To: Design
From: Engineering manager
Subject: Kick-off, wooden motorized radar car kit

Our science-toy range needs a small military car that a child of eight or over builds and then watches work. Schools and hobby shops want visible mechanics. It drives straight ahead while its radar dish turns, and carries a gun that can be aimed. No steering or electronics.

We make wooden construction kits. A new mould pays only if our other kits can use the part too. Our packers can spare only a few minutes' bench work per kit.

**Targets**
- Volume: 20,000 kits a year.
- Factory cost: at most €2.50 without cells.
- Size: within 120 long x 110 wide x 105 mm high, moving parts included.
- Mass: at most 80 g without cells.
- Supply: two AA cells (IEC R6, up to 14.5 x 50.5 mm, 46 g the pair) giving 3 V. Running draw 1.5 W. The user fits the cells and switches the car by hand.
- Speed: 0.25 to 0.4 m/s on a table or hard floor, and up a 1 in 10 ramp.
- Dish: 60 to 100 turns a minute; tilts by hand at least 40° either way from upright and stays there.
- Gun: aims by hand at least 30° up and 30° down and stays there.
- Abuse: a thumb pressing down on the dish with 40 N must break nothing. Holding the wheels or the dish must not stall the motor.
- Life: about 20 hours' running, in short spells, in a dry room.
- Building: hands, a small cross-head screwdriver and a table; no glue pot. An adult may help with stiff fits.
- Safety: EN 71-1 and EN 62115.

## Design

**1. What the car has to do**

Running mass is 80 g at the limit plus 46 g of cells, so 126 g. A 1 in 10 ramp asks for 0.126 x 9.81 x 0.1 = 0.12 N at the tyres. That is small. The harder cases are a 40 N thumb on the dish and a child holding a moving part.

**2. One motor for everything**

A brushed 130-frame motor suits 3 V and 1.5 W: 0.5 A, 9,500 rpm, 0.82 N mm. A second one for the dish would simplify the gearing, but it weighs 17 g. With the car estimated at 70 g, that makes 87 g, over the limit, and it adds the dearest bought part again. One motor therefore drives both axles and the dish.

**3. From 9,500 rpm to a table-top pace**

- On 29 mm tyres, 0.25 to 0.4 m/s means 165 to 263 rpm, a reduction of 36 to 58.
- Spur gears with 10-tooth pinions and wheels of at most 42 teeth would need three stages and two more shafts. A single-start worm on a 42-tooth wheel does it in one mesh that the child can see.
- Result: 9,500 / 42 = 226 rpm, and 226 / 60 x π x 29 = 343 mm/s.
- A dry worm with a lead angle of 5.7° passes on about a quarter of the power. The cross shaft gets 0.82 x 42 x 0.25 = 8.6 N mm. The ramp needs 0.12 x 14.5 = 1.7 N mm. The rest is left for the dish and friction.

The motor lies lengthwise and the cross shaft passes over its worm, 13.1 mm higher. At module 0.5 the wheel is 22 mm across and clears the motor can's rounded edge by 0.65 mm.

**4. A drive that gives way when the wheels are held**

Gears down to two axles, 48 and 51 mm away, would need idlers and would pass a held wheel straight back to the motor. One rubber band over three equal pulleys turns both axles at 1:1 and slips instead. It is 45 mm across when free, about 141 mm round, and stretches to a path of 221 mm.

**5. Turning the dish, and letting it slip**

- A 10-tooth pinion drives a 28-tooth crown gear: 226 / 2.8 = 81 rpm. Bevel gears would need both parts set exactly along their shafts. The pinion is 9.2 mm long and reaches past the crown's teeth on both sides, so its end play does not matter.
- At stall the motor could put 3.5 x 42 x 0.25 x 2.8 = 103 N mm into the mast. A normal press fit may hold 110 N mm. The dish fitting therefore grips the mast over only 1.2 mm and should slip at about 30 N mm.

**6. Where the thumb's 40 N goes**

A collar resting on the deck would be simplest, but press fits here slide from about 40 N, and the crown gear would be driven into its pinion. So the 2 mm mast stands on its own end, on a plywood beam under the deck.

- The beam spans 82.4 mm between two cross members and is 7.7 mm deep under the mast. Stress: 40 x 82.4 / 4 / (3 x 7.7² / 6) = 28 MPa.
- Most of the load reaches the right-hand wheels. The front one takes about 17 N, 10.4 mm outside the middle of its rail: 17 x 10.4 / 0.785 = 225 MPa in the 2 mm axle. With the thumb at the dish's front right edge it takes about 30 N, or 400 MPa. Drawn C45 yields above 500 MPa and carries both; annealed mild wire would bend.

**7. A frame without a mould**

A moulded chassis would need a large tool that serves only this car. All 15 frame, gun and dish pieces are laser-cut from 3 mm plywood.

- Tabs are 0.1 mm longer than their slots, and slits let most of them spring, so no glue is needed.
- The deck is 92 x 59 mm. Two rails and two cross members stand under it.
- Four walls and a top plate box in the motor. Deck and plate lie 15.1 mm apart, on the motor's two flats, and take its torque.
- Shafts run dry in 2.2 mm holes. The surface speed is only π x 2 x 226 / 60 = 24 mm/s, so ball bearings would add cost for nothing.

**8. Gun and dish that stay where they are put**

Each turns on one ST2.2 self-tapping screw with a spring washer, which keeps up the friction as the wood settles. The gun swings from 37° down, on the front wall, to 38° up, on the top plate. The dish is two halved ribs and a ring, screwed to the side of its fitting. It tilts freely to 45° either way.

**9. Cells, switch and leads**

- An open ABS tray holds the cells side by side under four clips. Each snaps in through a 12.9 mm gap. Foam tape holds the tray to the deck.
- The switch is a steel blade on an eyelet. Lowered, it wedges under a cell spring and joins the two cells.
- Two 1.3 mm leads leave through windows in the tray's end, pass round the mast and drop on to the motor's tags ahead of the top plate. Red goes to the tag marked minus, on the mast's side, so that the car runs forward.
- A resettable fuse sits in the red lead, stuck to the deck ahead of the mast. Without it, leads that touch at the motor's tags would draw all that the cells can give. It carries 0.65 A. A 0.5 A fuse would carry only about 0.4 A in a room at 40 °C, less than the motor's 0.5 A.
- The fuse has at most about 0.9 ohm, which costs 0.5 x 0.9 = 0.45 V. The motor's winding has 3 / 2.1 = 1.43 ohm, so 3 - 0.5 x 1.43 = 2.29 V turn it without the fuse and 1.84 V with it: 9,500 x 1.84 / 2.29 = 7,600 rpm. That still gives 0.28 m/s and 65 turns of the dish a minute.

**How each family is made**

- Plywood: laser. Narrow closed slits on the gun are engraved. Short nicks mark where pieces break out of the sheet.
- Worm, wheel, pinion, crown gear, pulleys: moulded acetal, for dry running. Each bore has a 2.05 mm guide and a 1.95 mm land that grips a plain shaft.
- Sleeves and dish fitting: moulded HDPE. Rims: PP. Tyres: TPE. Tray: ABS. Slides form the pulley grooves and the tray's ends.
- Axles, cross shaft and mast: 2 mm C45 wire, cropped, chamfered and nickel-plated.
- Switch blade: stamped in a progressive die, tumbled blunt and plated.
- Bought: motor, band, screws, washers, cell springs, eyelets, solder tag, tape, leads, the red one with its fuse soldered in and sleeved in phthalate-free PVC, since the fuse's sticky pad would let go of the usual polyethylene sleeve.

**Order of building**

1. Factory: rivet the tray's contacts and blade and solder on the leads; fit tyres to rims.
2. Join rails and cross members; lay in the mast beam.
3. Press the worm on to the motor and the wheel on to the cross shaft.
4. Close the front wall, bulkhead and side walls round both.
5. Press on the pinion, thrust sleeve and top pulley, with the shaft's other end on the table.
6. Press the box into the deck and add the top plate.
7. Fit a sleeve to the mast's foot and pass the mast up. Stand the foot on the table, never on the beam, and press on the crown gear. A 0.3 mm card under the deck sets the end play.
8. Press the deck on to the rails. Fit axles, pulleys, sleeves and wheels, then the band.
9. Stick down the tray and the fuse, join the leads to the motor, and screw on the gun.
10. Build the dish, screw it to its fitting and push that on to the mast.

For service, the band lifts off, the cells snap out and the dish pulls off its mast.

**Check against the brief**

- Size: met. 107 of 120 mm long with the gun at its longest reach, about 97 of 110 wide over the sweeping dish, 94 of 105 high.
- Mass: 70 g estimated; to be weighed.
- Supply: met. Two cells in series give 3 V; each bay is 15 x 54.8 mm for 14.5 x 50.5, with 2.9 mm left for a spring about 2.5 mm when solid. Draw: 3 V x 0.5 A = 1.5 W at the motor's rated load; to be tested in the car.
- Speed: 0.34 m/s calculated, 0.28 with the fuse at its highest resistance. Ramp: 8.6 N mm for the ramp's 1.7, but what band, bearings and dish take isn't worked out. Both to be tested, since the worm's loss is assumed.
- Dish: 45° either way against 40°, met; 81 rpm calculated, 65 with the fuse at its highest resistance, to be tested. With that fuse the dish falls under 60 rpm once the cells sag below 2.9 V, and the car under 0.25 m/s below 2.8 V, so one of lower resistance must be found. Tilted beyond about 49°, the ring touches the large gear and the fitting slips.
- Gun: 37° down and 38° up against 30°, met. That gun and dish stay put isn't shown: the washers' drag has to be measured.
- Thumb load: to be tested at the middle of the dish, missed at its edge. At an assumed plywood strength of 40 MPa the beam breaks near 58 N. At an assumed 8 GPa it sags about 0.35 mm, but the crown gear clears the pinion by only 0.2 mm, so it must be stiffened. The mast's end presses the HDPE fitting with 40 / 1.54 = 26 MPa, about its yield, and may dent it; the foot presses the beam's edge as hard and needs a metal pad. The main rib's bow sees 20 x 15.5 / (3 x 4.3² / 6) = 34 MPa if it carries the ring alone. With the whole 40 N on the ring's edge over one end of the horn rib, that rib sees at least 40 x 17 / 9.2 = 74 MPa and would probably break. The same load bends the main rib's foot sideways and, at 40 x 22.5 = 900 N mm, takes the HDPE fitting's stem (91 MPa) and the 2 mm mast (1,150 MPa) past yield. Before release the ribs, the dish screw's hold, the fitting and the mast must all be made strong enough for 40 N at the edge, at some cost in mass. A 3 mm mast would see 900 / 2.65 = 340 MPa, but it needs other bores in the crown gear, sleeve and fitting, and wider holes in the deck and top plate. Those, and the sizes of the ribs, the fitting and the screw's hold, are still to be worked out; the model has the weaker parts.
- Held wheels or dish: to be tested. Slipping should draw about 0.9 A. The fuse trips surely only at about twice the current it carries, 2 x 0.65 = 1.3 A, so the child has to lift the blade, and whether a held car gets too hot at 0.9 A must still be tested. A motor that stalls outright draws 3 / (1.43 + 0.9) = 1.29 A through the fuse at its highest resistance, just too little for a sure trip, which also calls for a lower resistance: to be tested too, as are how hot a tripped fuse feels through its sleeve and whether sleeve and pad stand that heat. The tray and the red lead's first stretch lie before the fuse and are not protected by it. That stays open: the fuse has to move up to the tray's tag, and the bare contacts need a cover.
- Life: to be tested.
- Building: to be tested. Hubs may need up to 110 N and an adult's help, and the leads have no plug at the motor, so they must be twisted on to its tags. The packers' work on rivets, tyres and the leads' joints at the tray is still to be timed against their few minutes.
- EN 71-1 and EN 62115: to be tested. The dish pulls off at about 30 N and bares the 2 mm mast, a puncture hazard: the fitting needs a catch or the mast a guard.
- Cost: not costed; parts, tools and labour must be priced against €2.50. One motor, plain shafts in wooden holes and an untooled frame serve it. The ten moulds pay only if other kits share them, which is not settled yet.
- Volume: 20,000 kits a year need 300,000 laser-cut pieces; the laser hours are still to be worked out.

design.py (build123d, millimetres) builds the pieces and their assembly, and ends with product, the parts list, where each made piece names the folder of its shop programs. Part 1 of 2:

FILE: design.py
"""Wooden motorized radar car kit: one motor drives both axles and the radar mast. The gun points forward, to -x."""
import math

from build123d import *


# Plywood and its joints
PLY = 3
GRIP = 0.1  # a tab is this much longer than its slot, set on a trial joint for each batch of sheets
LEAD_IN = 0.4  # chamfer on a tab's tip
SLIT = 0.3
SLIT_PITCH = 3.4
SLIT_ROOT = 2  # a tab's slits run on this far into the plate, so that it springs
DECK_TAB = 8
WALL_TAB = 7
NICK = 1.2  # a short cut into the edge marks each place where a piece breaks out of the kit's sheet

# Shafts and screws
SHAFT_D = 2
SHAFT_CHAMFER = 0.3
# The shafts are plain. A hub slides on over its guide and grips with a short land, which goes on by hand with 40 to 110 N.
GUIDE_BORE = 2.05
GEAR_BORE = 1.95  # the land in acetal
SOFT_BORE = 1.9  # the land in HDPE and PP
LAND_L = 2
LAND_BAND, WIRE_BAND = (-0.035, 0.03), (-0.012, 0.014)  # held so that every land is tight
VENT_D = 1  # lets the air out of a bore in which its shaft bottoms
BORE_CHAMFER = 0.3
HUB_FILLET = 0.4
RUN_HOLE = 2.2
END_PLAY = 0.3  # at each end of an axle
SCREW_D = 2.2  # ISO 7049 ST2.2
SCREW_PITCH = 0.8
SCREW_HEAD_D = 4
SCREW_HEAD_H = 1.6
WASHER_D, WASHER_BORE, WASHER_H = 5, 2.5, 0.5  # DIN 137 A, as fitted
SCREW_HOLE = 2.4
PILOT_HOLE = 1.7
GUN_SCREW_L = 6.5
DISH_SCREW_L = 8

# Chassis
DECK_L = 92
DECK_W = 59
DECK_R = 2
DECK_Z = 27  # top face
DECK_NICK_X = 23
RAIL_Y = 26.7  # outer faces
RAIL_H = 15
RAIL_LEG = 18
RAIL_TAB_X = 31
BEAM_H = 6.8  # rails and cross members, between their legs
LEG_R = 3
ARCH_R = 1.5
CROSS_X = 41.2  # one at each end
CROSS_LEG = 4.7
CROSS_TAB_DROP = 6.5
AXLE_X = 36.5
BEARER_H, BEARER_BELLY_L, BEARER_TAPER_L = 11, 24, 18  # the mast stands on this beam under the deck
BEARER_NOTCH_L = 12  # room for the mast's sleeve, whichever way round the bearer lies

# Motor, 130 frame
MOTOR_D = 20.1
MOTOR_FLATS = 15.1
MOTOR_L = 25
MOTOR_CAP_L = 4.8
MOTOR_NOSE_D, MOTOR_NOSE_L = 6.15, 1.7
MOTOR_TAIL_D, MOTOR_TAIL_L, MOTOR_TAIL_FLAT = 10, 2.3, 4
MOTOR_SHAFT_OUT, MOTOR_SHAFT_L = 10, 38
MOTOR_BLOCK_W, MOTOR_BLOCK_H = 8.5, 1.4
MOTOR_TAG_X = 6.5
CAN_WALL, CAP_WALL, MOTOR_BEARING_D = 0.6, 1.2, 2.04
MAGNET_W, MAGNET_L, AIR_GAP = 11, 12, 0.4
CORE_D, CORE_L, CORE_Z, POLE_GAP = 12.6, 9, -10, 1.6
WINDING_D, WINDING_L, COMMUTATOR_D = 10.4, 13, 3.6
BRUSH_T, BRUSH_W, BRUSH_Z = 0.2, 2, -22.4
MOTOR_X = -12  # the can's face at the shaft end
MOTOR_Z = DECK_Z + MOTOR_FLATS / 2
MOTOR_PLAY = 0.1  # round each boss
MOTOR_END_PLAY = 0.3  # between the two short walls

# Gears
MODULE = 0.5
PRESSURE_ANGLE = 20
TOOTH_THINNING = 0.06
ROOT_R = 0.12
MESH_PLAY = 0.1  # added to each centre distance
WHEEL_TEETH = 42
WHEEL_FACE = 2
WHEEL_HUB_D = 5
WHEEL_HUB_ENDS = (-3.5, 2)
WHEEL_HOLE_D, WHEEL_HOLE_R, WHEEL_HOLE_ANGLE = 2, 5.5, 20
WORM_PITCH_D = 5
WORM_L = 10
WORM_LEAD = math.pi * MODULE  # single start, right-handed
WORM_BORE_L = 6.5  # the worm is pressed on until the motor's shaft bottoms
WORM_X = MOTOR_X + MOTOR_SHAFT_OUT - WORM_BORE_L
PINION_TEETH = 10
PINION_L = 9.2
CROWN_TEETH = 28
CROWN_D = 15
CROWN_TIP_Z, CROWN_ROOT_Z = -0.4, 0.6  # over the pitch plane
CROWN_TOOTH = ((6.3, 0.14, 0.38), (6.9, 0.26, 0.6), (7.45, 0.22, 0.65))  # radius, half thickness at tip and root
CROWN_DISC = 1.7
CROWN_HUB_D = 4.6
CROWN_HUB_BOTTOM, CROWN_HUB_TOP = -1.6, 4

# Motor box
BOX_Y = -7.4
BOX_INSIDE = 22
BOX_H = MOTOR_FLATS
BOX_FRONT = -41.7
BOX_TAB_XS = (-33, -5.8)
FRONT_WALL_X = MOTOR_X - MOTOR_L - MOTOR_END_PLAY - PLY / 2
BULKHEAD_X = MOTOR_X + PLY / 2
BULKHEAD_GAP = 4.4  # the worm wheel dips in here
LEFT_FACE = BOX_Y - BOX_INSIDE / 2 - PLY
RIGHT_FACE = BOX_Y + BOX_INSIDE / 2 + PLY
CHEEK_R = 5
CHEEK_DROP = 0.6  # the cheek's round is centred this far under the shaft
TOP_Z = DECK_Z + BOX_H
TOP_FRONT = -27
TOP_OVERHANG = 2.2
TOP_SLANT_X = -11.5
TOP_NOTCH_X, TOP_NOTCH_W = -14.3, 15
TOP_HEEL_X = -4.7  # the gun's breech stops on this tongue
FINGER_R = 4
FINGER_GAP = 0.6  # to the pinion's end

# Cross shaft and mast
SHAFT_X = -2
SHAFT_Z = MOTOR_Z + (WORM_PITCH_D + MODULE * WHEEL_TEETH) / 2 + MESH_PLAY
SHAFT_PLAY = 0.2  # from the right wall to the pinion, and from the left wall to the thrust sleeve behind the top pulley
PINION_Y = RIGHT_FACE + SHAFT_PLAY
SHAFT_END = PINION_Y + PINION_L
SLEEVE_D, SLEEVE_L = 4.6, 3
MAST_Y = 19.5
MAST_L = 41
MAST_FOOT = DECK_Z - PLY - END_PLAY - SLEEVE_L  # it stands on the bearer, and its sleeve under the deck stops it lifting
CROWN_Z = SHAFT_Z + MODULE * PINION_TEETH / 2 + MESH_PLAY

# Band drive
PULLEY_D = 16.8
PULLEY_W = 4
GROOVE_D = 14.4
GROOVE_FLOOR_W, GROOVE_MOUTH_W = 1.4, 2.2
PULLEY_RECESS_D, PULLEY_RECESS, PULLEY_BACK_RECESS = 12.3, 2.1, 0.7
PULLEY_HUB_D = 4.4
PULLEY_HUB_IN, PULLEY_HUB_OUT = 4.2, 2.8
BAND = 1.2
BAND_Y = -RAIL_Y - END_PLAY - PULLEY_HUB_IN
PULLEY_END = BAND_Y - PULLEY_HUB_OUT
SHAFT_L = SHAFT_END - PULLEY_END  # the cross shaft ends flush with its pinion and its pulley

# Wheels
TYRE_D = 29
TYRE_W = 9
TYRE_Z = 5.6  # middle of the tread, from the hub's inner end
TYRE_CROWN = 0.3
TYRE_SHOULDER_R = 1.4
TREAD_COUNT = 72
TREAD_GROOVE, TREAD_DEPTH = 0.4, 0.4
TREAD_ROW = 2
TYRE_STRETCH = 0.5  # the bore is this much under the drum
RIM_W = 10.6
RIM_FACE_D = 23
RIM_FLANGE = 0.7
DRUM_D = 22.6
DRUM_BORE = 20.1
DRUM_DRAFT = 1
WINDOW_R = 10.35
DRUM_L = 7.4
SPOKE_DEPTH = 2.5
SPOKE_LOOPS = 5
LOOP_OUTSIDE = ((3.3, 1.45), (7, 3.05), (9.9, 4.3))  # along the radius, half width
LOOP_INSIDE = ((4.5, 0.75), (7, 1.9), (10, 2.7))
LOOP_NUB_D = 1.2
RIM_CENTRE_R, RIM_CENTRE_SINK = 4.6, 1.2
RIM_CAP_D, RIM_CAP_H = 3.6, 0.4
RIM_HUB_D = 4.4
RIM_MOUTH = 0.6  # the lead-in, which also clears the pulley's gate
RIM_BORE_L = 9  # a wheel is pressed on until the axle bottoms
LEFT_WHEEL_Y = PULLEY_END  # inner ends of the hubs: the pulley and the sleeve lie against them, which sets the end play
RIGHT_WHEEL_Y = RAIL_Y + END_PLAY + SLEEVE_L
AXLE_L = RIGHT_WHEEL_Y - LEFT_WHEEL_Y + 2 * RIM_BORE_L
AXLE_Z = TYRE_D / 2

# Gun
GUN_X, GUN_Z = -18.6, 49.2
GUN_DIP = 37
GUN_SWING = 75
LUG_W = 7
GUN_BODY_L = 25
GUN_BODY = (3.8, 13.2)  # lower and upper edge, over the pivot
GUN_BARREL = (7.4, 11.7)
GUN_MUZZLE = 35.8
GUN_NOSE = (2.2, 1.2)
GUN_CORNER_R = 1.5
GUN_SLIT_W, ENGRAVED = 0.5, 0.3
GUN_SLITS = ((6.25, 6), (8.15, 8), (10, 10))  # height, length
GUN_BROW = ((7.3, 11.8), (9.2, 10.7))
BARREL_SLIT = (-34, -17.2)
GUN_NICK_X = 8.8

# Dish
MAST_ANGLE = 44
DISH_TILT = 35
DISH_SWING = (-126, 24)  # a plain screw pivot: the dish sweeps freely to 45 either way; lower, it comes to rest on the gears and its fitting slips
FITTING_D = 5
FITTING_STEM_D = 4.7
FITTING_L = 7.5
FITTING_BORE_L = 5.3
SLIP_LAND_L = 1.2  # the fitting is the radar's clutch: it slips on the mast at about 30 N mm, where 110 would stall the motor
DISH_Z = MAST_FOOT + MAST_L + FITTING_L - FITTING_BORE_L
RIB_CENTRE = 28.2  # over the dish's pivot
RIB_OUTER_R, RIB_INNER_R = 23.7, 19.4
RIB_TOP = 17.2
RIB_LAP = RIB_CENTRE - (RIB_OUTER_R + RIB_INNER_R) / 2
RIB_TAB, RIB_TAB_R = 4, 18.5
RIB_LUG_W = 6
RIB_NICK_ANGLE = 35  # from the bottom of the bow
HORN_W, HORN_WAIST, HORN_TIP = 3.4, 19.5, 24
RING_OUTER_R, RING_INNER_R = 21.5, 16.5
PAD_W, PAD_INNER_R, PAD_OUTER_R = 6.2, 14.6, 22

# Cell holder: two bays for AA cells, IEC R6, 14.5 x 50.5
HOLDER_X, HOLDER_Y = 23, 1.2
TAPE_W, TAPE_L, TAPE_T = 30, 54, 1.5
TRAY_W, TRAY_L, TRAY_H = 32, 58, 14.6
TRAY_SIDE, TRAY_END, TRAY_FLOOR = 1, 1.6, 1
TRAY_R = 4
TRAY_HOLE_D, TRAY_HOLE_PITCH = 2.6, 8
TRAY_SINK_D, TRAY_SINK = 4.2, 0.4  # countersink of the middle hole
DIMPLE_D, DIMPLE_Y, DIMPLE_DEPTH = 5, 15.5, 0.15
DRAFT = 0.6
SHUT_DRAFT = 3
BAY_X = 7.5
CELL_Z = 8.25
CLIP_L, CLIP_Y, CLIP_WRAP = 13, 13.5, 55  # a cell snaps in through 12.9 between the clips and the dividers
EYELET_HOLE = 2.7
EYELET_RECESS_D, EYELET_RECESS = 7.2, 0.6
LEAD_WINDOW_X, LEAD_WINDOW_W, LEAD_WINDOW_H = 2.2, 2.3, 3
DIVIDER_T, DIVIDER_OUT, DIVIDER_H = 0.9, 7, 10.5
DIVIDER_ROOT = 1.2  # beyond this from the wall, a divider is as high as the cells' axes
POST_W, POST_OUT = 2.7, 0.9  # stops the open blade
SEAT_W, SEAT_OUT = 8, 0.35  # holds the rear left spring off the wall, and stops the shut blade
CONTACT_T = 0.5  # blade, spring wire and solder tag alike
EYELET_D, EYELET_BORE = 2.6, 2.1
EYELET_HEAD_D, EYELET_HEAD_H = 4, 0.4
EYELET_STAR_D = 5.6
PIVOT_WASHER_D, PIVOT_WASHER_BORE = 5.5, 2.8  # DIN 137 A; its drag of about 60 N mm keeps the blade where it is left
SPRING_R, SPRING_TIP_R, SPRING_EYE_R = 3, 2.5, 1.65
SPRING_PITCH, SPRING_TURNS = 2.3, 3.5
SPRING_FLAT = 50  # degrees of the base coil that lie flat; the rising wire beyond is the blade's lead-in
TAG_D, TAG_L, TAG_ANGLE = 4.4, 4.2, 235
BLADE_L, BLADE_W = 27.5, 5.6
BLADE_RIB_X, BLADE_RIB_L, BLADE_RIB_W, BLADE_RIB_H = 15.5, 16, 2.2, 0.4
BLADE_EDGE_R = 0.15  # tumbled
BLADE_OPEN, BLADE_SHUT = 127, 19
LEAD_D = 1.3
FUSE_L, FUSE_W, FUSE_H = 16, 10.2, 4.5  # in its sleeve, with the sticky pad under it
FUSE_X, FUSE_Y = -27, 23.5  # on the deck, beside the top plate's slanted edge

FRONT_WHEEL_ANGLE, REAR_WHEEL_ANGLE = 255, 265

BELOW = (Align.CENTER, Align.MAX)
ABOVE = (Align.CENTER, Align.MIN)
STANDING = (Align.CENTER, Align.CENTER, Align.MIN)
HANGING = (Align.CENTER, Align.CENTER, Align.MAX)


def tan(degrees):
    return math.tan(math.radians(degrees))


def polar(radius, degrees):
    return radius * math.cos(math.radians(degrees)), radius * math.sin(math.radians(degrees))


def corners(sketch, *points):
    """The corners of a sketch that lie nearest to the given points."""
    return [sketch.vertices().sort_by_distance((x, y, 0))[0] for x, y in points]


# Plywood pieces: each is drawn flat and stands PLY high on z = 0


def tab(length):
    """A tab that rises from y = 0 through one thickness of plywood."""
    with BuildSketch() as outline:
        Rectangle(length + GRIP, PLY, align=ABOVE)
        chamfer(outline.vertices().group_by(Axis.Y)[-1], LEAD_IN)
    return outline.sketch


def tab_slits(count):
    """The slits that let a tab give as it is pressed in."""
    with BuildSketch() as slits:
        with Locations((0, -SLIT_ROOT)), GridLocations(SLIT_PITCH, 0, count, 1):
            Rectangle(SLIT, PLY + SLIT_ROOT, align=ABOVE)
    return slits.sketch


def make_deck():
    with BuildPart() as deck:
        with BuildSketch():
            RectangleRounded(DECK_L, DECK_W, DECK_R)
            with GridLocations(2 * RAIL_TAB_X, 2 * RAIL_Y - PLY, 2, 2):
                Rectangle(DECK_TAB, PLY, mode=Mode.SUBTRACT)
            with Locations([(x, BOX_Y) for x in BOX_TAB_XS]), GridLocations(0, BOX_INSIDE + PLY, 1, 2):
                Rectangle(DECK_TAB, PLY, mode=Mode.SUBTRACT)
            with Locations((SHAFT_X, MAST_Y)):
                Circle(RUN_HOLE / 2, mode=Mode.SUBTRACT)
            with Locations((0, -DECK_W / 2)), GridLocations(2 * DECK_NICK_X, 0, 2, 1):
                Rectangle(SLIT, 2 * NICK, mode=Mode.SUBTRACT)
        extrude(amount=PLY)
    return deck.part


def arch(length, leg, foot_r):
    """A beam that hangs from y = 0, with a leg at each end."""
    gap = length / 2 - leg
    with BuildSketch() as outline:
        Rectangle(length, RAIL_H, align=BELOW)
        with Locations((0, -BEAM_H)):
            Rectangle(2 * gap, RAIL_H, align=BELOW, mode=Mode.SUBTRACT)
        fillet(corners(outline, (-gap, -BEAM_H), (gap, -BEAM_H)), ARCH_R)
        fillet(corners(outline, (-gap, -RAIL_H), (gap, -RAIL_H)), foot_r)
    return outline.sketch


def make_side_rail():
    with BuildPart() as rail:
        with BuildSketch() as outline:
            add(arch(DECK_L, RAIL_LEG, LEG_R))
            fillet(corners(outline, (-DECK_L / 2, -RAIL_H), (DECK_L / 2, -RAIL_H)), LEG_R)
            with GridLocations(2 * RAIL_TAB_X, 0, 2, 1):
                add(tab(DECK_TAB))
                add(tab_slits(2), mode=Mode.SUBTRACT)
            with Locations((0, -CROSS_TAB_DROP)), GridLocations(2 * CROSS_X, 0, 2, 1):
                Rectangle(PLY, WALL_TAB, mode=Mode.SUBTRACT)
            with Locations((0, AXLE_Z - DECK_Z + PLY)), GridLocations(2 * AXLE_X, 0, 2, 1):
                Circle(RUN_HOLE / 2, mode=Mode.SUBTRACT)
        extrude(amount=PLY)
    return rail.part


def make_cross_member():
    half = RAIL_Y - PLY
    with BuildPart() as member:
        with BuildSketch():
            add(arch(2 * half, CROSS_LEG, ARCH_R))
            with Locations(Location((half, -CROSS_TAB_DROP), -90), Location((-half, -CROSS_TAB_DROP), 90)):
                add(tab(WALL_TAB))
                add(tab_slits(2), mode=Mode.SUBTRACT)
            with Locations((MAST_Y, 0)):
                Rectangle(PLY, PLY, align=BELOW, mode=Mode.SUBTRACT)  # takes the mast bearer's tongue
        extrude(amount=PLY)
    return member.part


def make_mast_bearer():
    """It hangs from y = 0. Its tongues lie in the cross members, shut in by the deck, and the mast stands in its notch"""
    shoulder, tip, belly = CROSS_X - PLY / 2, CROSS_X + PLY / 2, BEARER_BELLY_L / 2
    end = [(belly, -BEARER_H), (belly + BEARER_TAPER_L, -BEAM_H), (shoulder, -BEAM_H), (shoulder, -PLY), (tip, -PLY), (tip, 0)]
    floor = MAST_FOOT - DECK_Z + PLY
    with BuildPart() as bearer:
        with BuildSketch() as outline:
            Polygon(*end, *[(-x, y) for x, y in end[::-1]], align=None)
            Rectangle(BEARER_NOTCH_L, -floor, align=BELOW, mode=Mode.SUBTRACT)
            fillet(corners(outline, (-BEARER_NOTCH_L / 2, floor), (BEARER_NOTCH_L / 2, floor)), 1)
            chamfer(corners(outline, (-shoulder, -BEAM_H), (shoulder, -BEAM_H)), LEAD_IN)
        extrude(amount=PLY)
    return bearer.part


def side_wall():
    """What both long walls of the motor box share; y = 0 is the deck's top."""
    height = SHAFT_Z - DECK_Z
    with BuildSketch() as outline:
        with Locations((BOX_FRONT, 0)):
            Rectangle(SHAFT_X - BOX_FRONT, BOX_H, align=Align.MIN)
        fillet(corners(outline, (BOX_FRONT, BOX_H)), 1)
        with Locations((SHAFT_X, height - CHEEK_DROP)):
            Rectangle(2 * CHEEK_R, height - CHEEK_DROP, align=BELOW)
            Circle(CHEEK_R)
        with Locations((SHAFT_X, height)):
            Circle(RUN_HOLE / 2, mode=Mode.SUBTRACT)
        with Locations([Location((x, 0), 180) for x in BOX_TAB_XS]):
            add(tab(DECK_TAB))
            add(tab_slits(2), mode=Mode.SUBTRACT)
        with Locations((FRONT_WALL_X, BOX_H / 2), (BULKHEAD_X, BOX_H / 2)):
            Rectangle(PLY, WALL_TAB, mode=Mode.SUBTRACT)
    return outline.sketch


def make_left_wall():
    with BuildPart() as wall:
        with BuildSketch():
            add(side_wall())
            with Locations((GUN_X, GUN_Z - DECK_Z)):
                Rectangle(LUG_W + GRIP, GUN_Z - TOP_Z, align=BELOW)
                Circle((LUG_W + GRIP) / 2)
                Circle(SCREW_HOLE / 2, mode=Mode.SUBTRACT)
        extrude(amount=PLY)
    return wall.part


def make_right_wall():
    with BuildPart() as wall:
        with BuildSketch():
            add(side_wall())
            with Locations((GUN_X, BOX_H)):
                add(tab(LUG_W))
        extrude(amount=PLY)
    return wall.part


def end_wall():
    """What both short walls of the motor box share, about the motor's axis."""
    with BuildSketch() as outline:
        Rectangle(BOX_INSIDE, BOX_H)
        with PolarLocations(BOX_INSIDE / 2, 2):
            add(tab(WALL_TAB), rotation=-90)
            add(tab_slits(1), rotation=-90, mode=Mode.SUBTRACT)
    return outline.sketch


def make_front_wall():
    with BuildPart() as wall:
        with BuildSketch():
            add(end_wall())
            Circle(MOTOR_TAIL_D / 2 + MOTOR_PLAY, mode=Mode.SUBTRACT)  # seat of the 130 motor's rear boss
        extrude(amount=PLY)
    return wall.part


def make_bulkhead():
    with BuildPart() as wall:
        with BuildSketch():
            add(end_wall())
            Circle(MOTOR_NOSE_D / 2 + MOTOR_PLAY, mode=Mode.SUBTRACT)  # seat of the 130 motor's front boss
            Rectangle(BULKHEAD_GAP, BOX_H, align=ABOVE, mode=Mode.SUBTRACT)
        extrude(amount=PLY)
    return wall.part


def make_top_plate():
    left, right = LEFT_FACE - TOP_OVERHANG, RIGHT_FACE + TOP_OVERHANG
    rear = SHAFT_X - CHEEK_R - END_PLAY
    tongue = LEFT_FACE + PLY + END_PLAY
    notch_left, notch_right = BOX_Y - TOP_NOTCH_W / 2, BOX_Y + TOP_NOTCH_W / 2
    finger_in, finger_out, finger_end = SHAFT_END + FINGER_GAP, MAST_Y + FINGER_R, SHAFT_X + FINGER_R
    with BuildPart() as plate:
        with BuildSketch() as outline:
            Polygon((TOP_FRONT, left), (rear, left), (rear, tongue), (TOP_HEEL_X, tongue), (TOP_HEEL_X, notch_left),
                    (TOP_NOTCH_X, notch_left), (TOP_NOTCH_X, notch_right), (rear, notch_right), (rear, finger_in),
                    (finger_end, finger_in), (finger_end, finger_out), (TOP_SLANT_X, finger_out), (TOP_FRONT, right), align=None)
            fillet(corners(outline, (finger_end, finger_out)), FINGER_R)
            fillet(corners(outline, (finger_end, finger_in), (TOP_SLANT_X, finger_out), (TOP_FRONT, right)), DECK_R)
            fillet(corners(outline, (TOP_FRONT, left), (rear, left)), 1)
            with Locations((GUN_X, BOX_Y)), GridLocations(0, BOX_INSIDE + PLY, 1, 2):
                Rectangle(LUG_W, PLY, mode=Mode.SUBTRACT)
            with Locations((SHAFT_X, MAST_Y)):
                Circle(RUN_HOLE / 2, mode=Mode.SUBTRACT)
        extrude(amount=PLY)
    return plate.part


def gun_lines():
    """The middle lines of the gun's five cooling slits."""
    bore = sum(GUN_BARREL) / 2
    (brow_x, brow_y), (end_x, end_y) = GUN_BROW
    return [Polyline([(x, bore) for x in BARREL_SLIT]), *[Polyline((-length / 2, y), (length / 2, y)) for y, length in GUN_SLITS],
            FilletPolyline((-end_x, end_y), (-brow_x, brow_y), (brow_x, brow_y), (end_x, end_y), radius=1)]


def make_gun():
    low, high = GUN_BODY
    lines = gun_lines()
    with BuildPart() as gun:
        with BuildSketch():
            with Locations((0, low)):
                RectangleRounded(GUN_BODY_L, high - low, GUN_CORNER_R, align=ABOVE)
                Rectangle(LUG_W, low, align=BELOW)
            Circle(LUG_W / 2)
            with Locations((-GUN_MUZZLE, GUN_BARREL[0])):
                Rectangle(GUN_MUZZLE, GUN_BARREL[1] - GUN_BARREL[0], align=Align.MIN)
            for y, way in zip(GUN_BARREL, (1, -1)):
                nose = [(-GUN_MUZZLE, y), (GUN_NOSE[0] - GUN_MUZZLE, y), (-GUN_MUZZLE, y + GUN_NOSE[1] * way)]
                Polygon(*nose[::way], align=None, mode=Mode.SUBTRACT)
            Circle(PILOT_HOLE / 2, mode=Mode.SUBTRACT)
            with Locations((0, low)), GridLocations(2 * GUN_NICK_X, 0, 2, 1):
                Rectangle(SLIT, 2 * NICK, mode=Mode.SUBTRACT)
        extrude(amount=PLY)
        with BuildSketch(Plane.XY.offset(PLY)):
            for line in lines:
                SlotArc(Wire(line.edges()), GUN_SLIT_W)
        extrude(amount=-ENGRAVED, mode=Mode.SUBTRACT)  # closed slits this narrow are engraved, not cut through
    return gun.part


def rib():
    """The bow that both ribs of the dish share, over the dish's pivot."""
    with BuildSketch() as outline:
        with Locations((0, RIB_CENTRE)):
            Circle(RIB_OUTER_R)
            Circle(RIB_INNER_R, mode=Mode.SUBTRACT)
            with PolarLocations(RIB_OUTER_R, 1, RIB_NICK_ANGLE - 90):
                Rectangle(2 * NICK, SLIT, mode=Mode.SUBTRACT)
        Rectangle(2 * RIB_OUTER_R, RIB_TOP, align=ABOVE, mode=Mode.INTERSECT)
        with Locations((0, RIB_TOP)), GridLocations(2 * RIB_TAB_R, 0, 2, 1):
            add(tab(RIB_TAB))
            with Locations((0, -0.5)):
                Rectangle(SLIT, 2 * PLY, align=ABOVE, mode=Mode.SUBTRACT)
    return outline.sketch


def make_main_rib():
    with BuildPart() as main:
        with BuildSketch():
            add(rib())
            Rectangle(RIB_LUG_W, RIB_LAP, align=ABOVE)
            Circle(RIB_LUG_W / 2)
            Circle(SCREW_HOLE / 2, mode=Mode.SUBTRACT)
            with Locations((0, RIB_LAP)):
                Rectangle(PLY, RIB_TOP, align=ABOVE, mode=Mode.SUBTRACT)
        extrude(amount=PLY)
    return main.part


def make_horn_rib():
    with BuildPart() as cross:
        with BuildSketch():
            add(rib())
            foot = RIB_CENTRE - RIB_INNER_R
            side = [(PLY / 2, foot), (HORN_W / 2, HORN_WAIST), (0.3, HORN_TIP)]
            Polygon(*side, *[(-x, y) for x, y in side[::-1]], align=None)
            Rectangle(PLY, RIB_LAP, align=ABOVE, mode=Mode.SUBTRACT)
        extrude(amount=PLY)
    return cross.part


def make_dish_ring():
    with BuildPart() as ring:
        with BuildSketch():
            Circle(RING_OUTER_R)
            Circle(RING_INNER_R, mode=Mode.SUBTRACT)
            with PolarLocations((PAD_INNER_R + PAD_OUTER_R) / 2, 4):
                RectangleRounded(PAD_OUTER_R - PAD_INNER_R, PAD_W, 0.6)
            with PolarLocations(RIB_TAB_R, 4):
                Rectangle(RIB_TAB, PLY, mode=Mode.SUBTRACT)
        extrude(amount=PLY)
    return ring.part


# Steel shafts


def shaft(length):
    with BuildPart() as rod:
        Cylinder(SHAFT_D / 2, length, align=STANDING)
        chamfer(rod.edges().filter_by(GeomType.CIRCLE), SHAFT_CHAMFER)
    return rod.part


def make_axle():
    return shaft(AXLE_L)


def make_cross_shaft():
    return shaft(SHAFT_L)


def make_mast():
    return shaft(MAST_L)


# Moulded drive parts


def press_bore(start, end, land_d=GEAR_BORE, land_l=LAND_L, mouth=BORE_CHAMFER):
    """The bore for a 2 mm shaft, which enters at start: a lead-in, the guide, and at the far end the land that grips."""
    guide, land, grip = GUIDE_BORE / 2, land_d / 2, end - land_l
    with BuildPart() as bore:
        with BuildSketch(Plane.XZ):
            Polygon((0, start), (guide + mouth, start), (guide, start + mouth), (guide, grip - BORE_CHAMFER), (land, grip), (land, end), (0, end),
                    align=None)
        revolve(axis=Axis.Z)
    return bore.part


def spur_outline(teeth):
    """Involute teeth; the first points along +x."""
    pitch = MODULE * teeth / 2
    base, root, tip = pitch * math.cos(math.radians(PRESSURE_ANGLE)), pitch - 1.25 * MODULE, pitch + MODULE

    def involute(r):
        angle = math.acos(min(1, base / r))
        return math.tan(angle) - angle

    def half(r):
        return math.degrees((math.pi * MODULE / 2 - TOOTH_THINNING) / (2 * pitch) + involute(pitch) - involute(r))

    foot, step = root + ROOT_R, 360 / teeth
    flank = (max(base, foot), (max(base, foot) + tip) / 2, tip)
    with BuildSketch() as outline:
        with BuildLine():
            for at in (k * step for k in range(teeth)):
                for side in (-1, 1):
                    ThreePointArc([polar(r, at + side * half(r)) for r in flank])
                    if base > foot:
                        Line(polar(foot, at + side * half(foot)), polar(base, at + side * half(base)))
                Line(polar(tip, at - half(tip)), polar(tip, at + half(tip)))
                ThreePointArc(polar(foot, at + half(foot)), polar(root, at + step / 2), polar(foot, at + step - half(foot)))
        make_face()
    return outline.sketch


def make_worm():
    tip, root = WORM_PITCH_D / 2 + MODULE, WORM_PITCH_D / 2 - 1.25 * MODULE

    def half_gap(r):
        return WORM_LEAD / 4 + TOOTH_THINNING / 2 + (r - WORM_PITCH_D / 2) * tan(PRESSURE_ANGLE)

    with BuildPart() as groove:
        with BuildLine() as turn:
            Helix(WORM_LEAD, WORM_LEAD, WORM_PITCH_D / 2)
        with BuildSketch(Plane.XZ) as gap:
            out = tip + 0.1
            Polygon((root, -half_gap(root)), (out, -half_gap(out)), (out, half_gap(out)), (root, half_gap(root)), align=None)
            fillet(gap.vertices().group_by(Axis.X)[0], ROOT_R)
        sweep(path=turn.line, is_frenet=True)
    with BuildPart() as worm:
        Cylinder(tip, WORM_L, align=STANDING, rotation=(0, 0, 45))
        for k in range(-1, math.ceil(WORM_L / WORM_LEAD) + 1):
            with Locations((0, 0, k * WORM_LEAD)):
                add(groove.part, mode=Mode.SUBTRACT)
        add(press_bore(0, WORM_BORE_L, GEAR_BORE, LAND_L + SHAFT_CHAMFER), mode=Mode.SUBTRACT)
        Cylinder(VENT_D / 2, WORM_L, align=STANDING, mode=Mode.SUBTRACT)
    return worm.part


def make_worm_wheel():
    start, end = WHEEL_HUB_ENDS
    with BuildPart() as wheel:
        with BuildSketch():
            add(spur_outline(WHEEL_TEETH))
            with PolarLocations(WHEEL_HOLE_R, 4, WHEEL_HOLE_ANGLE):
                Circle(WHEEL_HOLE_D / 2, mode=Mode.SUBTRACT)
        extrude(amount=WHEEL_FACE / 2, both=True)
        with Locations((0, 0, start)):
            Cylinder(WHEEL_HUB_D / 2, end - start, align=STANDING)
        fillet(wheel.edges().filter_by(GeomType.CIRCLE).filter_by(lambda e: abs(e.radius - WHEEL_HUB_D / 2) < 1e-6).sort_by(Axis.Z)[1:3], HUB_FILLET)
        add(press_bore(start, end), mode=Mode.SUBTRACT)
    return wheel.part


def make_pinion():
    with BuildPart() as pinion:
        extrude(spur_outline(PINION_TEETH), amount=PINION_L)
        add(press_bore(0, PINION_L), mode=Mode.SUBTRACT)
    return pinion.part


def make_crown_gear():
    """z = 0 is the pitch plane; the teeth face down."""
    tip_z, root_z = CROWN_TIP_Z, CROWN_ROOT_Z
    boss, rim, top = CROWN_HUB_D / 2, CROWN_D / 2, root_z + CROWN_DISC
    with BuildPart() as tooth:
        for radius, tip_w, root_w in CROWN_TOOTH:
            with BuildSketch(Plane.YZ.offset(radius)):
                Polygon((-tip_w, tip_z), (tip_w, tip_z), (root_w, root_z), (-root_w, root_z), align=None)
        loft(ruled=True)
    with BuildPart() as crown:
        with BuildSketch(Plane.XZ) as section:
            Polygon((0, CROWN_HUB_BOTTOM), (boss, CROWN_HUB_BOTTOM), (boss, root_z), (rim, root_z), (rim, top), (boss, top),
                    (boss, CROWN_HUB_TOP), (0, CROWN_HUB_TOP), align=None)
            fillet(corners(section, (boss, root_z), (rim, top), (boss, top)), HUB_FILLET)
        revolve(axis=Axis.Z)
        with PolarLocations(0, CROWN_TEETH, 180 / CROWN_TEETH):
            add(tooth.part)
        add(press_bore(CROWN_HUB_BOTTOM, CROWN_HUB_TOP), mode=Mode.SUBTRACT)
    return crown.part


def make_pulley():
    """z = 0 is the middle of the groove; the deeply dished face is +z."""
    boss, rim, dish, groove, w = PULLEY_HUB_D / 2, PULLEY_D / 2, PULLEY_RECESS_D / 2, GROOVE_D / 2, PULLEY_W / 2
    web, back = w - PULLEY_RECESS, PULLEY_BACK_RECESS - w
    with BuildPart() as pulley:
        with BuildSketch(Plane.XZ) as section:
            Polygon((0, -PULLEY_HUB_IN), (boss, -PULLEY_HUB_IN), (boss, back), (dish - 0.1, back), (dish, -w), (rim, -w),
                    (rim, -GROOVE_MOUTH_W / 2), (groove, -GROOVE_FLOOR_W / 2), (groove, GROOVE_FLOOR_W / 2), (rim, GROOVE_MOUTH_W / 2),
                    (rim, w), (dish, w), (dish - 0.1, web), (boss, web), (boss - 0.1, PULLEY_HUB_OUT), (0, PULLEY_HUB_OUT), align=None)
            fillet(corners(section, (boss, back), (dish - 0.1, back), (dish, web), (boss, web)), HUB_FILLET)
            fillet(corners(section, (groove, -GROOVE_FLOOR_W / 2), (groove, GROOVE_FLOOR_W / 2)), 0.2)
        revolve(axis=Axis.Z)
        add(press_bore(-PULLEY_HUB_IN, PULLEY_HUB_OUT), mode=Mode.SUBTRACT)
    return pulley.part


def make_sleeve():
    with BuildPart() as sleeve:
        Cone(SLEEVE_D / 2, SLEEVE_D / 2 - SLEEVE_L * tan(DRAFT), SLEEVE_L, align=STANDING)
        Cylinder(SOFT_BORE / 2, SLEEVE_L, align=STANDING, mode=Mode.SUBTRACT)
        chamfer(sleeve.edges().filter_by(GeomType.CIRCLE).sort_by(SortBy.RADIUS)[:2], BORE_CHAMFER)
    return sleeve.part


def make_dish_fitting():
    """The eye for the dish's screw lies along x; the stem hangs down on the mast."""
    with BuildPart() as fitting:
        Cylinder(FITTING_D / 2, FITTING_D, rotation=(0, 90, 0))
        Cone(FITTING_STEM_D / 2 - FITTING_L * tan(DRAFT), FITTING_STEM_D / 2, FITTING_L, align=HANGING)
        Cylinder(PILOT_HOLE / 2, FITTING_D, rotation=(0, 90, 0), mode=Mode.SUBTRACT)
        add(press_bore(-FITTING_L, FITTING_BORE_L - FITTING_L, SOFT_BORE, SLIP_LAND_L + SHAFT_CHAMFER), mode=Mode.SUBTRACT)
    return fitting.part


# Wheels


def spoke_loop(side):
    """A loop that opens toward the rim, along +x, from three points of one side."""
    with BuildSketch() as loop:
        with BuildLine():
            other = [(x, -y) for x, y in side]
            ThreePointArc(*side)
            ThreePointArc(*other)
            Line(side[0], other[0])
            ThreePointArc(side[-1], (RIM_FACE_D / 2 - 0.5, 0), other[-1])
        make_face()
        fillet(loop.vertices().group_by(Axis.X)[0], 0.5)
    return loop.sketch


def rim_room():
    """The hollow behind the spokes, between hub and drum."""
    top, lean = RIM_W - SPOKE_DEPTH, (RIM_W - SPOKE_DEPTH) * tan(DRUM_DRAFT)
    with BuildPart() as room:
        with BuildSketch(Plane.XZ) as section:
            Polygon((RIM_HUB_D / 2 - lean, 0), (DRUM_BORE / 2 + lean, 0), (DRUM_BORE / 2, top), (RIM_HUB_D / 2, top), align=None)
            fillet(corners(section, (RIM_HUB_D / 2, top)), 2 * HUB_FILLET)
        revolve(axis=Axis.Z)
    return room.part


def make_rim():
    """z = 0 is the hub's inner end; the spokes face +z."""
    flange = RIM_W - RIM_FLANGE
    drum_end = (DRUM_D / 2 - DRUM_L * tan(DRUM_DRAFT), flange - DRUM_L)
    with BuildSketch() as window:
        add(spoke_loop(LOOP_INSIDE))
        Circle(WINDOW_R, mode=Mode.INTERSECT)
        fillet(window.vertices().filter_by(lambda v: v.X > WINDOW_R - 1 and abs(v.Y) > 1), 1.2)
        with Locations((WINDOW_R, 0)):
            Circle(LOOP_NUB_D / 2, mode=Mode.SUBTRACT)
    with BuildSketch() as star:
        Circle(WINDOW_R)
        with PolarLocations(0, SPOKE_LOOPS):
            add(spoke_loop(LOOP_OUTSIDE), mode=Mode.SUBTRACT)
    with BuildPart() as rim:
        with BuildSketch(Plane.XZ):
            Polygon((0, 0), (RIM_CENTRE_R, 0), (RIM_CENTRE_R, drum_end[1]), drum_end, (DRUM_D / 2, flange), (RIM_FACE_D / 2, flange),
                    (RIM_FACE_D / 2, RIM_W), (0, RIM_W), align=None)
        revolve(axis=Axis.Z)
        add(rim_room(), mode=Mode.SUBTRACT)
        with BuildSketch(Plane.XY.offset(RIM_W)):
            add(star.sketch)
        extrude(amount=-RIM_CENTRE_SINK, mode=Mode.SUBTRACT)
        with BuildSketch(Plane.XY.offset(RIM_W)):
            add(star.sketch)
            Circle(RIM_CENTRE_R, mode=Mode.SUBTRACT)
            with PolarLocations(0, SPOKE_LOOPS):
                add(window.sketch)
        extrude(amount=-SPOKE_DEPTH, mode=Mode.SUBTRACT)
        with Locations((0, 0, RIM_W - RIM_CENTRE_SINK)):
            Cylinder(RIM_CAP_D / 2, RIM_CAP_H, align=STANDING)
        add(press_bore(0, RIM_BORE_L, SOFT_BORE, LAND_L + SHAFT_CHAMFER, RIM_MOUTH), mode=Mode.SUBTRACT)
        Cylinder(VENT_D / 2, RIM_W, align=STANDING, mode=Mode.SUBTRACT)
    return rim.part


def make_tyre():
    """z = 0 is the middle of the tread, which has four rows of staggered blocks; a lip closes behind the drum."""
    r, w, seat = TYRE_D / 2, TYRE_W / 2, (DRUM_D - TYRE_STRETCH) / 2
    shoulder, floor = r - TYRE_CROWN, r - TREAD_DEPTH
    front = RIM_W - RIM_FLANGE - TYRE_Z
    lip = front - DRUM_L
    with BuildPart() as shoulder_notch:
        with BuildSketch(Plane.XZ):
            Polygon((floor, TREAD_ROW), (r, TREAD_ROW), (r, w), (shoulder - TYRE_SHOULDER_R, w), (floor - TYRE_CROWN, w - 1), align=None)
        extrude(amount=TREAD_GROOVE / 2, both=True)
    with BuildPart() as middle_notch:
        with Locations((floor + 0.1, 0, TREAD_GROOVE / 4)):
            Box(1, TREAD_GROOVE, TREAD_ROW - TREAD_GROOVE / 2, align=(Align.MIN, Align.CENTER, Align.MIN))
    rows = ((shoulder_notch, 0, 0), (middle_notch, 0, 0.5), (middle_notch, 180, 0), (shoulder_notch, 180, 0.5))
    notches = [place * Rot(flip, 0, 0) * notch.part for notch, flip, stagger in rows
               for place in PolarLocations(0, TREAD_COUNT, stagger * 360 / TREAD_COUNT)]
    with BuildPart() as tyre:
        with BuildSketch(Plane.XZ) as section:
            with BuildLine():
                Polyline((shoulder, w), (seat + 1, w), (seat, front), (seat - DRUM_L * tan(DRUM_DRAFT), lip), (DRUM_BORE / 2, lip),
                         (WINDOW_R, -w), (shoulder, -w))
                ThreePointArc((shoulder, -w), (r, 0), (shoulder, w))
            make_face()
            fillet(corners(section, (shoulder, w), (shoulder, -w)), TYRE_SHOULDER_R)
            with Locations((floor - 0.05, 0)), GridLocations(0, TREAD_ROW, 1, 3):
                Rectangle(1, TREAD_GROOVE, align=(Align.MIN, Align.CENTER), mode=Mode.SUBTRACT)
        revolve(axis=Axis.Z)
        add(notches, mode=Mode.SUBTRACT)
    return tyre.part


# Cell holder: the tray's origin is the middle of its underside


def tray_pocket():
    """The open room of both bays, with the dimples and the countersink in its floor; it has its nominal size at the cells' axes."""
    shrink = 2 * (CELL_Z - TRAY_FLOOR) * tan(DRAFT)
    with BuildPart() as pocket:
        with BuildSketch(Plane.XY.offset(TRAY_FLOOR)):
            Rectangle(TRAY_W - 2 * TRAY_SIDE - shrink, TRAY_L - 2 * TRAY_END - shrink)
        extrude(amount=TRAY_H + TRAY_SIDE, taper=-DRAFT)
        fillet(pocket.edges().filter_by(Axis.Y).group_by(Axis.Z)[0], HUB_FILLET)
        with Locations((0, 0, TRAY_FLOOR)):
            Cone(TRAY_HOLE_D / 2, TRAY_SINK_D / 2, TRAY_SINK, align=HANGING)
            with GridLocations(2 * BAY_X, 2 * DIMPLE_Y, 2, 2):
                Cylinder(DIMPLE_D / 2, DIMPLE_DEPTH, align=HANGING)
    return pocket.part


def clip_rooms():
    """What lies under the four clips, down through the windows in the floor"""
    r = TRAY_W / 2 - TRAY_SIDE - BAY_X
    dx, dz = polar(r, CLIP_WRAP)
    middle = polar(r, CLIP_WRAP / 2)
    top = CELL_Z + dz
    with BuildPart() as room:
        with BuildSketch(Plane.XZ):
            with BuildLine():
                Polyline((BAY_X + dx, top), (BAY_X + dx - top * tan(SHUT_DRAFT), 0), (BAY_X + r + CELL_Z * tan(DRAFT), 0), (BAY_X + r, CELL_Z))
                ThreePointArc((BAY_X + r, CELL_Z), (BAY_X + middle[0], CELL_Z + middle[1]), (BAY_X + dx, top))
            make_face()
        extrude(amount=CLIP_L, both=True)
        with BuildSketch(Plane.YZ):
            Trapezoid(CLIP_L + 2 * CELL_Z * tan(SHUT_DRAFT), TRAY_H, 90 - SHUT_DRAFT, align=ABOVE)
        extrude(amount=TRAY_W, mode=Mode.INTERSECT)
    with BuildPart() as rooms:
        with GridLocations(0, 2 * CLIP_Y, 1, 2), PolarLocations(0, 2):
            add(room.part)
    return rooms.part


def end_wall_cuts():
    """Eyelet holes with their recesses in both ends, the two lead windows in the right one, and the seam in the left."""
    with BuildPart() as cuts:
        for plane in (Plane.XZ.offset(TRAY_L / 2), Plane.XZ.rotated((0, 0, 180)).offset(TRAY_L / 2)):
            with Locations(plane), Locations((-BAY_X, CELL_Z), (BAY_X, CELL_Z)):
                Cylinder(EYELET_RECESS_D / 2, EYELET_RECESS, align=HANGING)
                Cylinder(EYELET_HOLE / 2, TRAY_END + 0.5, align=HANGING)
        with Locations(Plane.XZ.offset(TRAY_L / 2)), Locations((BAY_X, CELL_Z)):
            Cylinder(EYELET_RECESS_D / 2, EYELET_RECESS + SEAT_OUT, align=HANGING)  # behind the spring's seat the wall stays as thick
        with Locations((-LEAD_WINDOW_X, TRAY_L / 2, TRAY_FLOOR), (LEAD_WINDOW_X, TRAY_L / 2, TRAY_FLOOR)):
            Box(LEAD_WINDOW_W, TRAY_END + 0.5, LEAD_WINDOW_H, align=(Align.CENTER, Align.MAX, Align.MIN))
        with Locations((0, -TRAY_L / 2, CELL_Z)):
            Box(0.4, 0.3, EYELET_RECESS_D, align=(Align.CENTER, Align.MIN, Align.CENTER))
    return cuts.part


def blade_edge(angle, x):
    """Height in the tray of the blade's lower edge at x, when it stands at that angle."""
    return CELL_Z + (x + BAY_X) * tan(angle) - BLADE_W / 2 / abs(math.cos(math.radians(angle)))


def blade_stops():
    """Two pads inside the left end wall; the top of each slopes as the blade's edge that lands on it."""
    wall = Plane.XZ.rotated((DRAFT, 0, 0))
    side, lean = TRAY_SIDE - TRAY_W / 2, TRAY_H * tan(DRAFT)
    pads = ((BAY_X - SEAT_W / 2, BAY_X + SEAT_W / 2, BLADE_SHUT, SEAT_OUT), (side - 0.3, side + POST_W, BLADE_OPEN, POST_OUT))
    with BuildPart() as stops:
        for start, end, angle, out in pads:
            with BuildSketch(Plane((0, TRAY_END - TRAY_L / 2 + out, CELL_Z), wall.x_dir, wall.z_dir)), Locations((0, -CELL_Z)):
                Polygon((start - lean, TRAY_FLOOR / 2), (end + lean, TRAY_FLOOR / 2), (end, blade_edge(angle, end)),
                        (start, blade_edge(angle, start)), align=None)
                Rectangle(TRAY_W, TRAY_H - TRAY_R / 2, align=ABOVE, mode=Mode.INTERSECT)
            extrude(amount=out + 0.3)
    return stops.part


def dividers():
    """A fin from each end wall keeps the cells apart and under their clips. The left one is notched under the shut blade."""
    wall, foot = TRAY_L / 2 - TRAY_END, TRAY_FLOOR / 2
    root, tip, lean = wall - DIVIDER_ROOT, wall - DIVIDER_OUT, CELL_Z * tan(DRAFT)
    notch = blade_edge(BLADE_SHUT, -DIVIDER_T / 2) - 0.3
    with BuildPart() as fins:
        with BuildSketch(Plane.YZ):
            Polygon((tip - lean, foot), (wall + 0.3, foot), (wall + 0.3, DIVIDER_H), (root, CELL_Z), (tip, CELL_Z), align=None)
            Polygon((lean - tip, foot), (-tip, CELL_Z), (0.3 - root, CELL_Z), (-root, notch), (-wall - 0.3, notch), (-wall - 0.3, foot), align=None)
        extrude(amount=DIVIDER_T, both=True)
        with BuildSketch(Plane.XZ):
            Trapezoid(DIVIDER_T + 2 * lean, TRAY_H, 90 - DRAFT, align=ABOVE)
        extrude(amount=TRAY_L / 2, both=True, mode=Mode.INTERSECT)
    return fins.part


def tray_outside():
    """The tray's outer shape, before it is hollowed."""
    half = TRAY_W / 2
    low, high = half - CELL_Z * tan(DRAFT), half - (TRAY_H - CELL_Z) * tan(DRAFT)
    with BuildPart() as block:
        with BuildSketch(Plane.XZ) as section:
            Polygon((-low, 0), (low, 0), (half, CELL_Z), (high, TRAY_H), (-high, TRAY_H), (-half, CELL_Z), align=None)
            fillet(section.vertices().group_by(Axis.Y)[-1], TRAY_R)
            fillet(section.vertices().group_by(Axis.Y)[0], 0.5)
        extrude(amount=TRAY_L / 2, both=True)
    return block.part


def make_holder_tray():
    inside, r = TRAY_L / 2 - TRAY_END, TRAY_W / 2 - BAY_X
    clip_h = polar(r, CLIP_WRAP)[1]
    with BuildPart() as clip:
        with BuildSketch(Plane.XZ):
            with Locations((BAY_X, CELL_Z)):
                Circle(r)
                Circle(r - TRAY_SIDE, mode=Mode.SUBTRACT)
                Polygon((0, 0), (2 * r, 0), polar(2 * r, CLIP_WRAP), align=None, mode=Mode.INTERSECT)
        extrude(amount=CLIP_L, both=True)
        with BuildSketch(Plane.YZ) as face:
            with Locations((0, CELL_Z)):
                Trapezoid(CLIP_L, clip_h + 0.1, 90 - SHUT_DRAFT, align=ABOVE)
            fillet(face.vertices().group_by(Axis.Y)[-1], 1.2)
        extrude(amount=TRAY_W, mode=Mode.INTERSECT)
    with BuildPart() as tray:
        add(tray_outside())
        add(tray_pocket(), mode=Mode.SUBTRACT)
        with BuildSketch(Plane.YZ):
            with Locations((0, CELL_Z)):
                Trapezoid(2 * inside, TRAY_H, 90 + DRAFT, align=ABOVE)
        extrude(amount=TRAY_W, both=True, mode=Mode.SUBTRACT)
        with GridLocations(0, 2 * CLIP_Y, 1, 2), PolarLocations(0, 2):
            add(clip.part)
        add(dividers())
        add(blade_stops())
        add(clip_rooms(), mode=Mode.SUBTRACT)
        add(end_wall_cuts(), mode=Mode.SUBTRACT)
        with GridLocations(0, TRAY_HOLE_PITCH, 1, 3):
            Cylinder(TRAY_HOLE_D / 2, TRAY_FLOOR, align=STANDING, mode=Mode.SUBTRACT)
    return tray.part


def make_switch_blade():
    """The pivot is the origin; a pressed rib stiffens the lever, and its edge is blunt all round."""
    with BuildPart() as blade:
        with BuildSketch():
            SlotCenterPoint((BLADE_L / 2, 0), (0, 0), BLADE_W)
        extrude(amount=CONTACT_T)
        fillet(blade.edges().filter_by(Plane.XY), BLADE_EDGE_R)
        Cylinder(EYELET_HOLE / 2, CONTACT_T, align=STANDING, mode=Mode.SUBTRACT)
        for z, mode in ((CONTACT_T, Mode.ADD), (0, Mode.SUBTRACT)):
            with BuildSketch(Plane.XY.offset(z)):
                with Locations((BLADE_RIB_X, 0)):
                    SlotOverall(BLADE_RIB_L + 2 * BLADE_RIB_H, BLADE_RIB_W + 2 * BLADE_RIB_H)
            extrude(amount=BLADE_RIB_H, taper=45, mode=mode)
    return blade.part


# Bought parts


def make_cell_spring():
    """At its free length: an eye for the eyelet, a base coil that leaves its seat over +y, then open coils that narrow."""
    def point(angle):
        widen = min(max((angle + 180) / 180, 0), 1)
        turns = min(max(angle - SPRING_FLAT, 0) / 360, SPRING_TURNS)
        radius = SPRING_EYE_R + (SPRING_R - SPRING_EYE_R) * widen * widen * (3 - 2 * widen) - (SPRING_R - SPRING_TIP_R) * turns / SPRING_TURNS
        return (*polar(radius, angle), CONTACT_T / 2 + SPRING_PITCH * turns)

    with BuildPart() as spring:
        with BuildLine() as coil:
            Spline([point(a) for a in range(-420, round(SPRING_FLAT + 360 * SPRING_TURNS) + 181, 20)])
        with BuildSketch(Plane(coil.line @ 0, z_dir=coil.line % 0)):
            Circle(CONTACT_T / 2)
        sweep(path=coil.line)
    return spring.part


def make_solder_tag():
    with BuildPart() as tag:
        with BuildSketch():
            Circle(TAG_D / 2)
            Rectangle(TAG_L, 1.6, align=(Align.MIN, Align.CENTER))
            Circle(EYELET_HOLE / 2, mode=Mode.SUBTRACT)
        extrude(amount=CONTACT_T)
    return tag.part


def set_eyelet(stack):
    """As set over a stack of that height: z = 0 is the end wall's inner face, and the star lies in its recess."""
    back = EYELET_RECESS - TRAY_END
    with BuildPart() as eyelet:
        with Locations((0, 0, stack)):
            Cylinder(EYELET_HEAD_D / 2, EYELET_HEAD_H, align=STANDING)
            Cylinder(EYELET_D / 2, stack - back, align=HANGING)
        fillet(eyelet.edges().sort_by(Axis.Z)[-1], 0.3)
        with BuildSketch(Plane.XY.offset(back)):
            with PolarLocations(EYELET_STAR_D / 4, 6, 30):
                RectangleRounded(EYELET_STAR_D / 2, 1.4, 0.5)
        extrude(amount=-0.3)
        Cylinder(EYELET_BORE / 2, 4 * TRAY_END, mode=Mode.SUBTRACT)
    return eyelet.part


def make_eyelet():
    return set_eyelet(CONTACT_T)


def make_pivot_eyelet():
    return set_eyelet(CONTACT_T + WASHER_H)

def make_foam_tape():
    with BuildPart() as tape:
        Box(TAPE_W, TAPE_L, TAPE_T, align=STANDING)
    return tape.part


def make_fuse():
    """The resettable fuse in its shrink sleeve; the red lead enters at one end and leaves at the other."""
    with BuildPart() as fuse:
        with BuildSketch():
            RectangleRounded(FUSE_L, FUSE_W, 2)
        extrude(amount=FUSE_H)
        fillet(fuse.edges().group_by(Axis.Z)[-1], 1)
    return fuse.part


def motor_section(inset=0):
    with BuildSketch() as section:
        Circle(MOTOR_D / 2 - inset)
        Rectangle(MOTOR_D, MOTOR_FLATS - 2 * inset, mode=Mode.INTERSECT)
    return section.sketch


def make_motor_can():
    """The steel can with its two magnets and front bearing; z = 0 is its front face."""
    length = MOTOR_L - MOTOR_CAP_L
    with BuildPart() as can:
        extrude(motor_section(), amount=-length)
        fillet(can.edges().group_by(Axis.Z)[-1], CAN_WALL)
        with BuildSketch(Plane.XY.offset(-CAN_WALL)):
            add(motor_section(CAN_WALL))
        extrude(amount=-length, mode=Mode.SUBTRACT)
        with BuildSketch(Plane.XY.offset(CORE_Z)):
            add(motor_section(CAN_WALL / 2))
            Rectangle(MOTOR_D, MAGNET_W, mode=Mode.INTERSECT)
            Circle(CORE_D / 2 + AIR_GAP, mode=Mode.SUBTRACT)
        extrude(amount=MAGNET_L / 2, both=True)
        Cylinder(MOTOR_NOSE_D / 2, MOTOR_NOSE_L, align=STANDING)
        Cylinder(MOTOR_BEARING_D / 2, 2 * MOTOR_L, mode=Mode.SUBTRACT)
    return can.part


def brush_section():
    """A leaf that lies on the commutator and leaves through the terminal block as a solder tag."""
    x, y = COMMUTATOR_D / 2, (MOTOR_FLATS + MOTOR_BLOCK_H) / 2
    with BuildSketch() as leaf:
        Polygon((x, -x), (x + BRUSH_T, -x), (x + BRUSH_T, y), (MOTOR_TAG_X, y), (MOTOR_TAG_X, y + BRUSH_T), (x, y + BRUSH_T), align=None)
    return leaf.sketch


def make_motor_brush():
    with BuildPart() as brush:
        extrude(brush_section(), amount=BRUSH_W / 2, both=True)
    return brush.part


def make_motor_cap():
    """The end cap with its rear bearing and terminal block."""
    brush = make_motor_brush()
    with BuildPart() as cap:
        with BuildSketch(Plane.XY.offset(-MOTOR_L)):
            add(motor_section())
            with Locations((0, MOTOR_FLATS / 2)):
                Rectangle(MOTOR_BLOCK_W, MOTOR_BLOCK_H, align=ABOVE)
        extrude(amount=MOTOR_CAP_L)
        with BuildSketch(Plane.XY.offset(CAP_WALL - MOTOR_L)):
            add(motor_section(CAP_WALL))
        extrude(amount=MOTOR_CAP_L, mode=Mode.SUBTRACT)
        with BuildSketch(Plane.XY.offset(-MOTOR_L)):
            Circle(MOTOR_TAIL_D / 2)
            with Locations((0, -MOTOR_TAIL_FLAT)):
                Rectangle(MOTOR_TAIL_D, MOTOR_TAIL_D, align=BELOW, mode=Mode.SUBTRACT)
        extrude(amount=-MOTOR_TAIL_L)
        with Locations([Location((0, 0, BRUSH_Z), (0, turn, 0)) for turn in (0, 180)]):
            add(brush, mode=Mode.SUBTRACT)
        Cylinder(MOTOR_BEARING_D / 2, 3 * MOTOR_L, mode=Mode.SUBTRACT)
    return cap.part


def make_motor_rotor():
    """The shaft with its three-pole core, windings and commutator"""
    with BuildPart() as rotor:
        with Locations((0, 0, MOTOR_SHAFT_OUT - MOTOR_SHAFT_L)):
            add(shaft(MOTOR_SHAFT_L))
        with Locations((0, 0, -CAN_WALL - MOTOR_PLAY)):
            Cylinder(COMMUTATOR_D / 2, MOTOR_L - CAN_WALL - CAP_WALL - 2 * MOTOR_PLAY, align=HANGING)
        with Locations((0, 0, CORE_Z)):
            Cylinder(WINDING_D / 2, WINDING_L)
        with BuildSketch(Plane.XY.offset(CORE_Z)):
            Circle(CORE_D / 2)
            with PolarLocations(CORE_D / 2, 3):
                Rectangle(CORE_D - WINDING_D + 1, POLE_GAP, mode=Mode.SUBTRACT)
        extrude(amount=CORE_L / 2, both=True)
    return rotor.part


def screw(length):
    """Self-tapping pan head screw with a cross recess and a blunt end."""
    with BuildPart() as pan:
        Cylinder(SCREW_HEAD_D / 2, SCREW_HEAD_H, align=STANDING)
        fillet(pan.edges().sort_by(Axis.Z)[-1], 0.8)
        Cylinder(SCREW_D / 2, length, align=HANGING)
        chamfer(pan.edges().sort_by(Axis.Z)[0], 0.3)
        for plane in (Plane.XZ, Plane.YZ):
            with BuildSketch(plane):
                Polygon((-0.4, 0.3), (0.4, 0.3), (1.1, SCREW_HEAD_H), (-1.1, SCREW_HEAD_H), align=None)
            extrude(amount=0.25, both=True, mode=Mode.SUBTRACT)
    return pan.part


def make_gun_screw():
    return screw(GUN_SCREW_L)


def make_dish_screw():
    return screw(DISH_SCREW_L)


def bowed_washer(outside, bore):
    with BuildPart() as washer:
        Cylinder(outside / 2, WASHER_H, align=STANDING)
        Cylinder(bore / 2, WASHER_H, align=STANDING, mode=Mode.SUBTRACT)
    return washer.part


def make_spring_washer():
    return bowed_washer(WASHER_D, WASHER_BORE)


def make_pivot_washer():
    return bowed_washer(PIVOT_WASHER_D, PIVOT_WASHER_BORE)


def make_band():
    """The rubber band as it lies on the three pulleys, seen from the left."""
    with BuildSketch() as centres:
        Polygon((-AXLE_X, AXLE_Z), (AXLE_X, AXLE_Z), (SHAFT_X, SHAFT_Z), align=None)
    with BuildPart() as band:
        with BuildSketch():
            offset(centres.sketch, GROOVE_D / 2 + BAND)
            offset(centres.sketch, GROOVE_D / 2, mode=Mode.SUBTRACT)
        extrude(amount=BAND / 2, both=True)
    return band.part


if __name__ == "__main__":
    def left(x, y, z, turn=0):
        """A place whose +z points to the car's left, -y, and whose x and y lie along the car and up."""
        return Location((x, y, z), (90, 0, turn))

    def right(x, y, z, turn=0):
        return Location((x, y, z), (-90, 0, turn))

    def aft(x, y, z, turn=0):
        """A place whose +z points to the rear, +x, and whose y points up."""
        return Location(Plane.YZ.shift_origin((0, y, z)).offset(x)) * Rot(0, 0, turn)

    def at(place, x=0, y=0, z=0):
        return list((place * Pos(x, y, z)).position)

    rail, cross_member, axle, pulley, sleeve = make_side_rail(), make_cross_member(), make_axle(), make_pulley(), make_sleeve()
    rim, tyre, eyelet, spring, brush = make_rim(), make_tyre(), make_eyelet(), make_cell_spring(), make_motor_brush()
    washer = make_spring_washer()

    under_deck = DECK_Z - PLY
    axles = ((-AXLE_X, FRONT_WHEEL_ANGLE), (AXLE_X, REAR_WHEEL_ANGLE))
    wheels = [side(x, y, AXLE_Z, turn) for x, turn in axles for side, y in ((left, LEFT_WHEEL_Y), (right, RIGHT_WHEEL_Y))]
    motor = aft(MOTOR_X, BOX_Y, MOTOR_Z)
    worm_turn = 90 - 360 * ((SHAFT_X - WORM_X) / WORM_LEAD + 0.5)
    mast_top = Location((SHAFT_X, MAST_Y, DISH_Z), (0, 0, MAST_ANGLE))
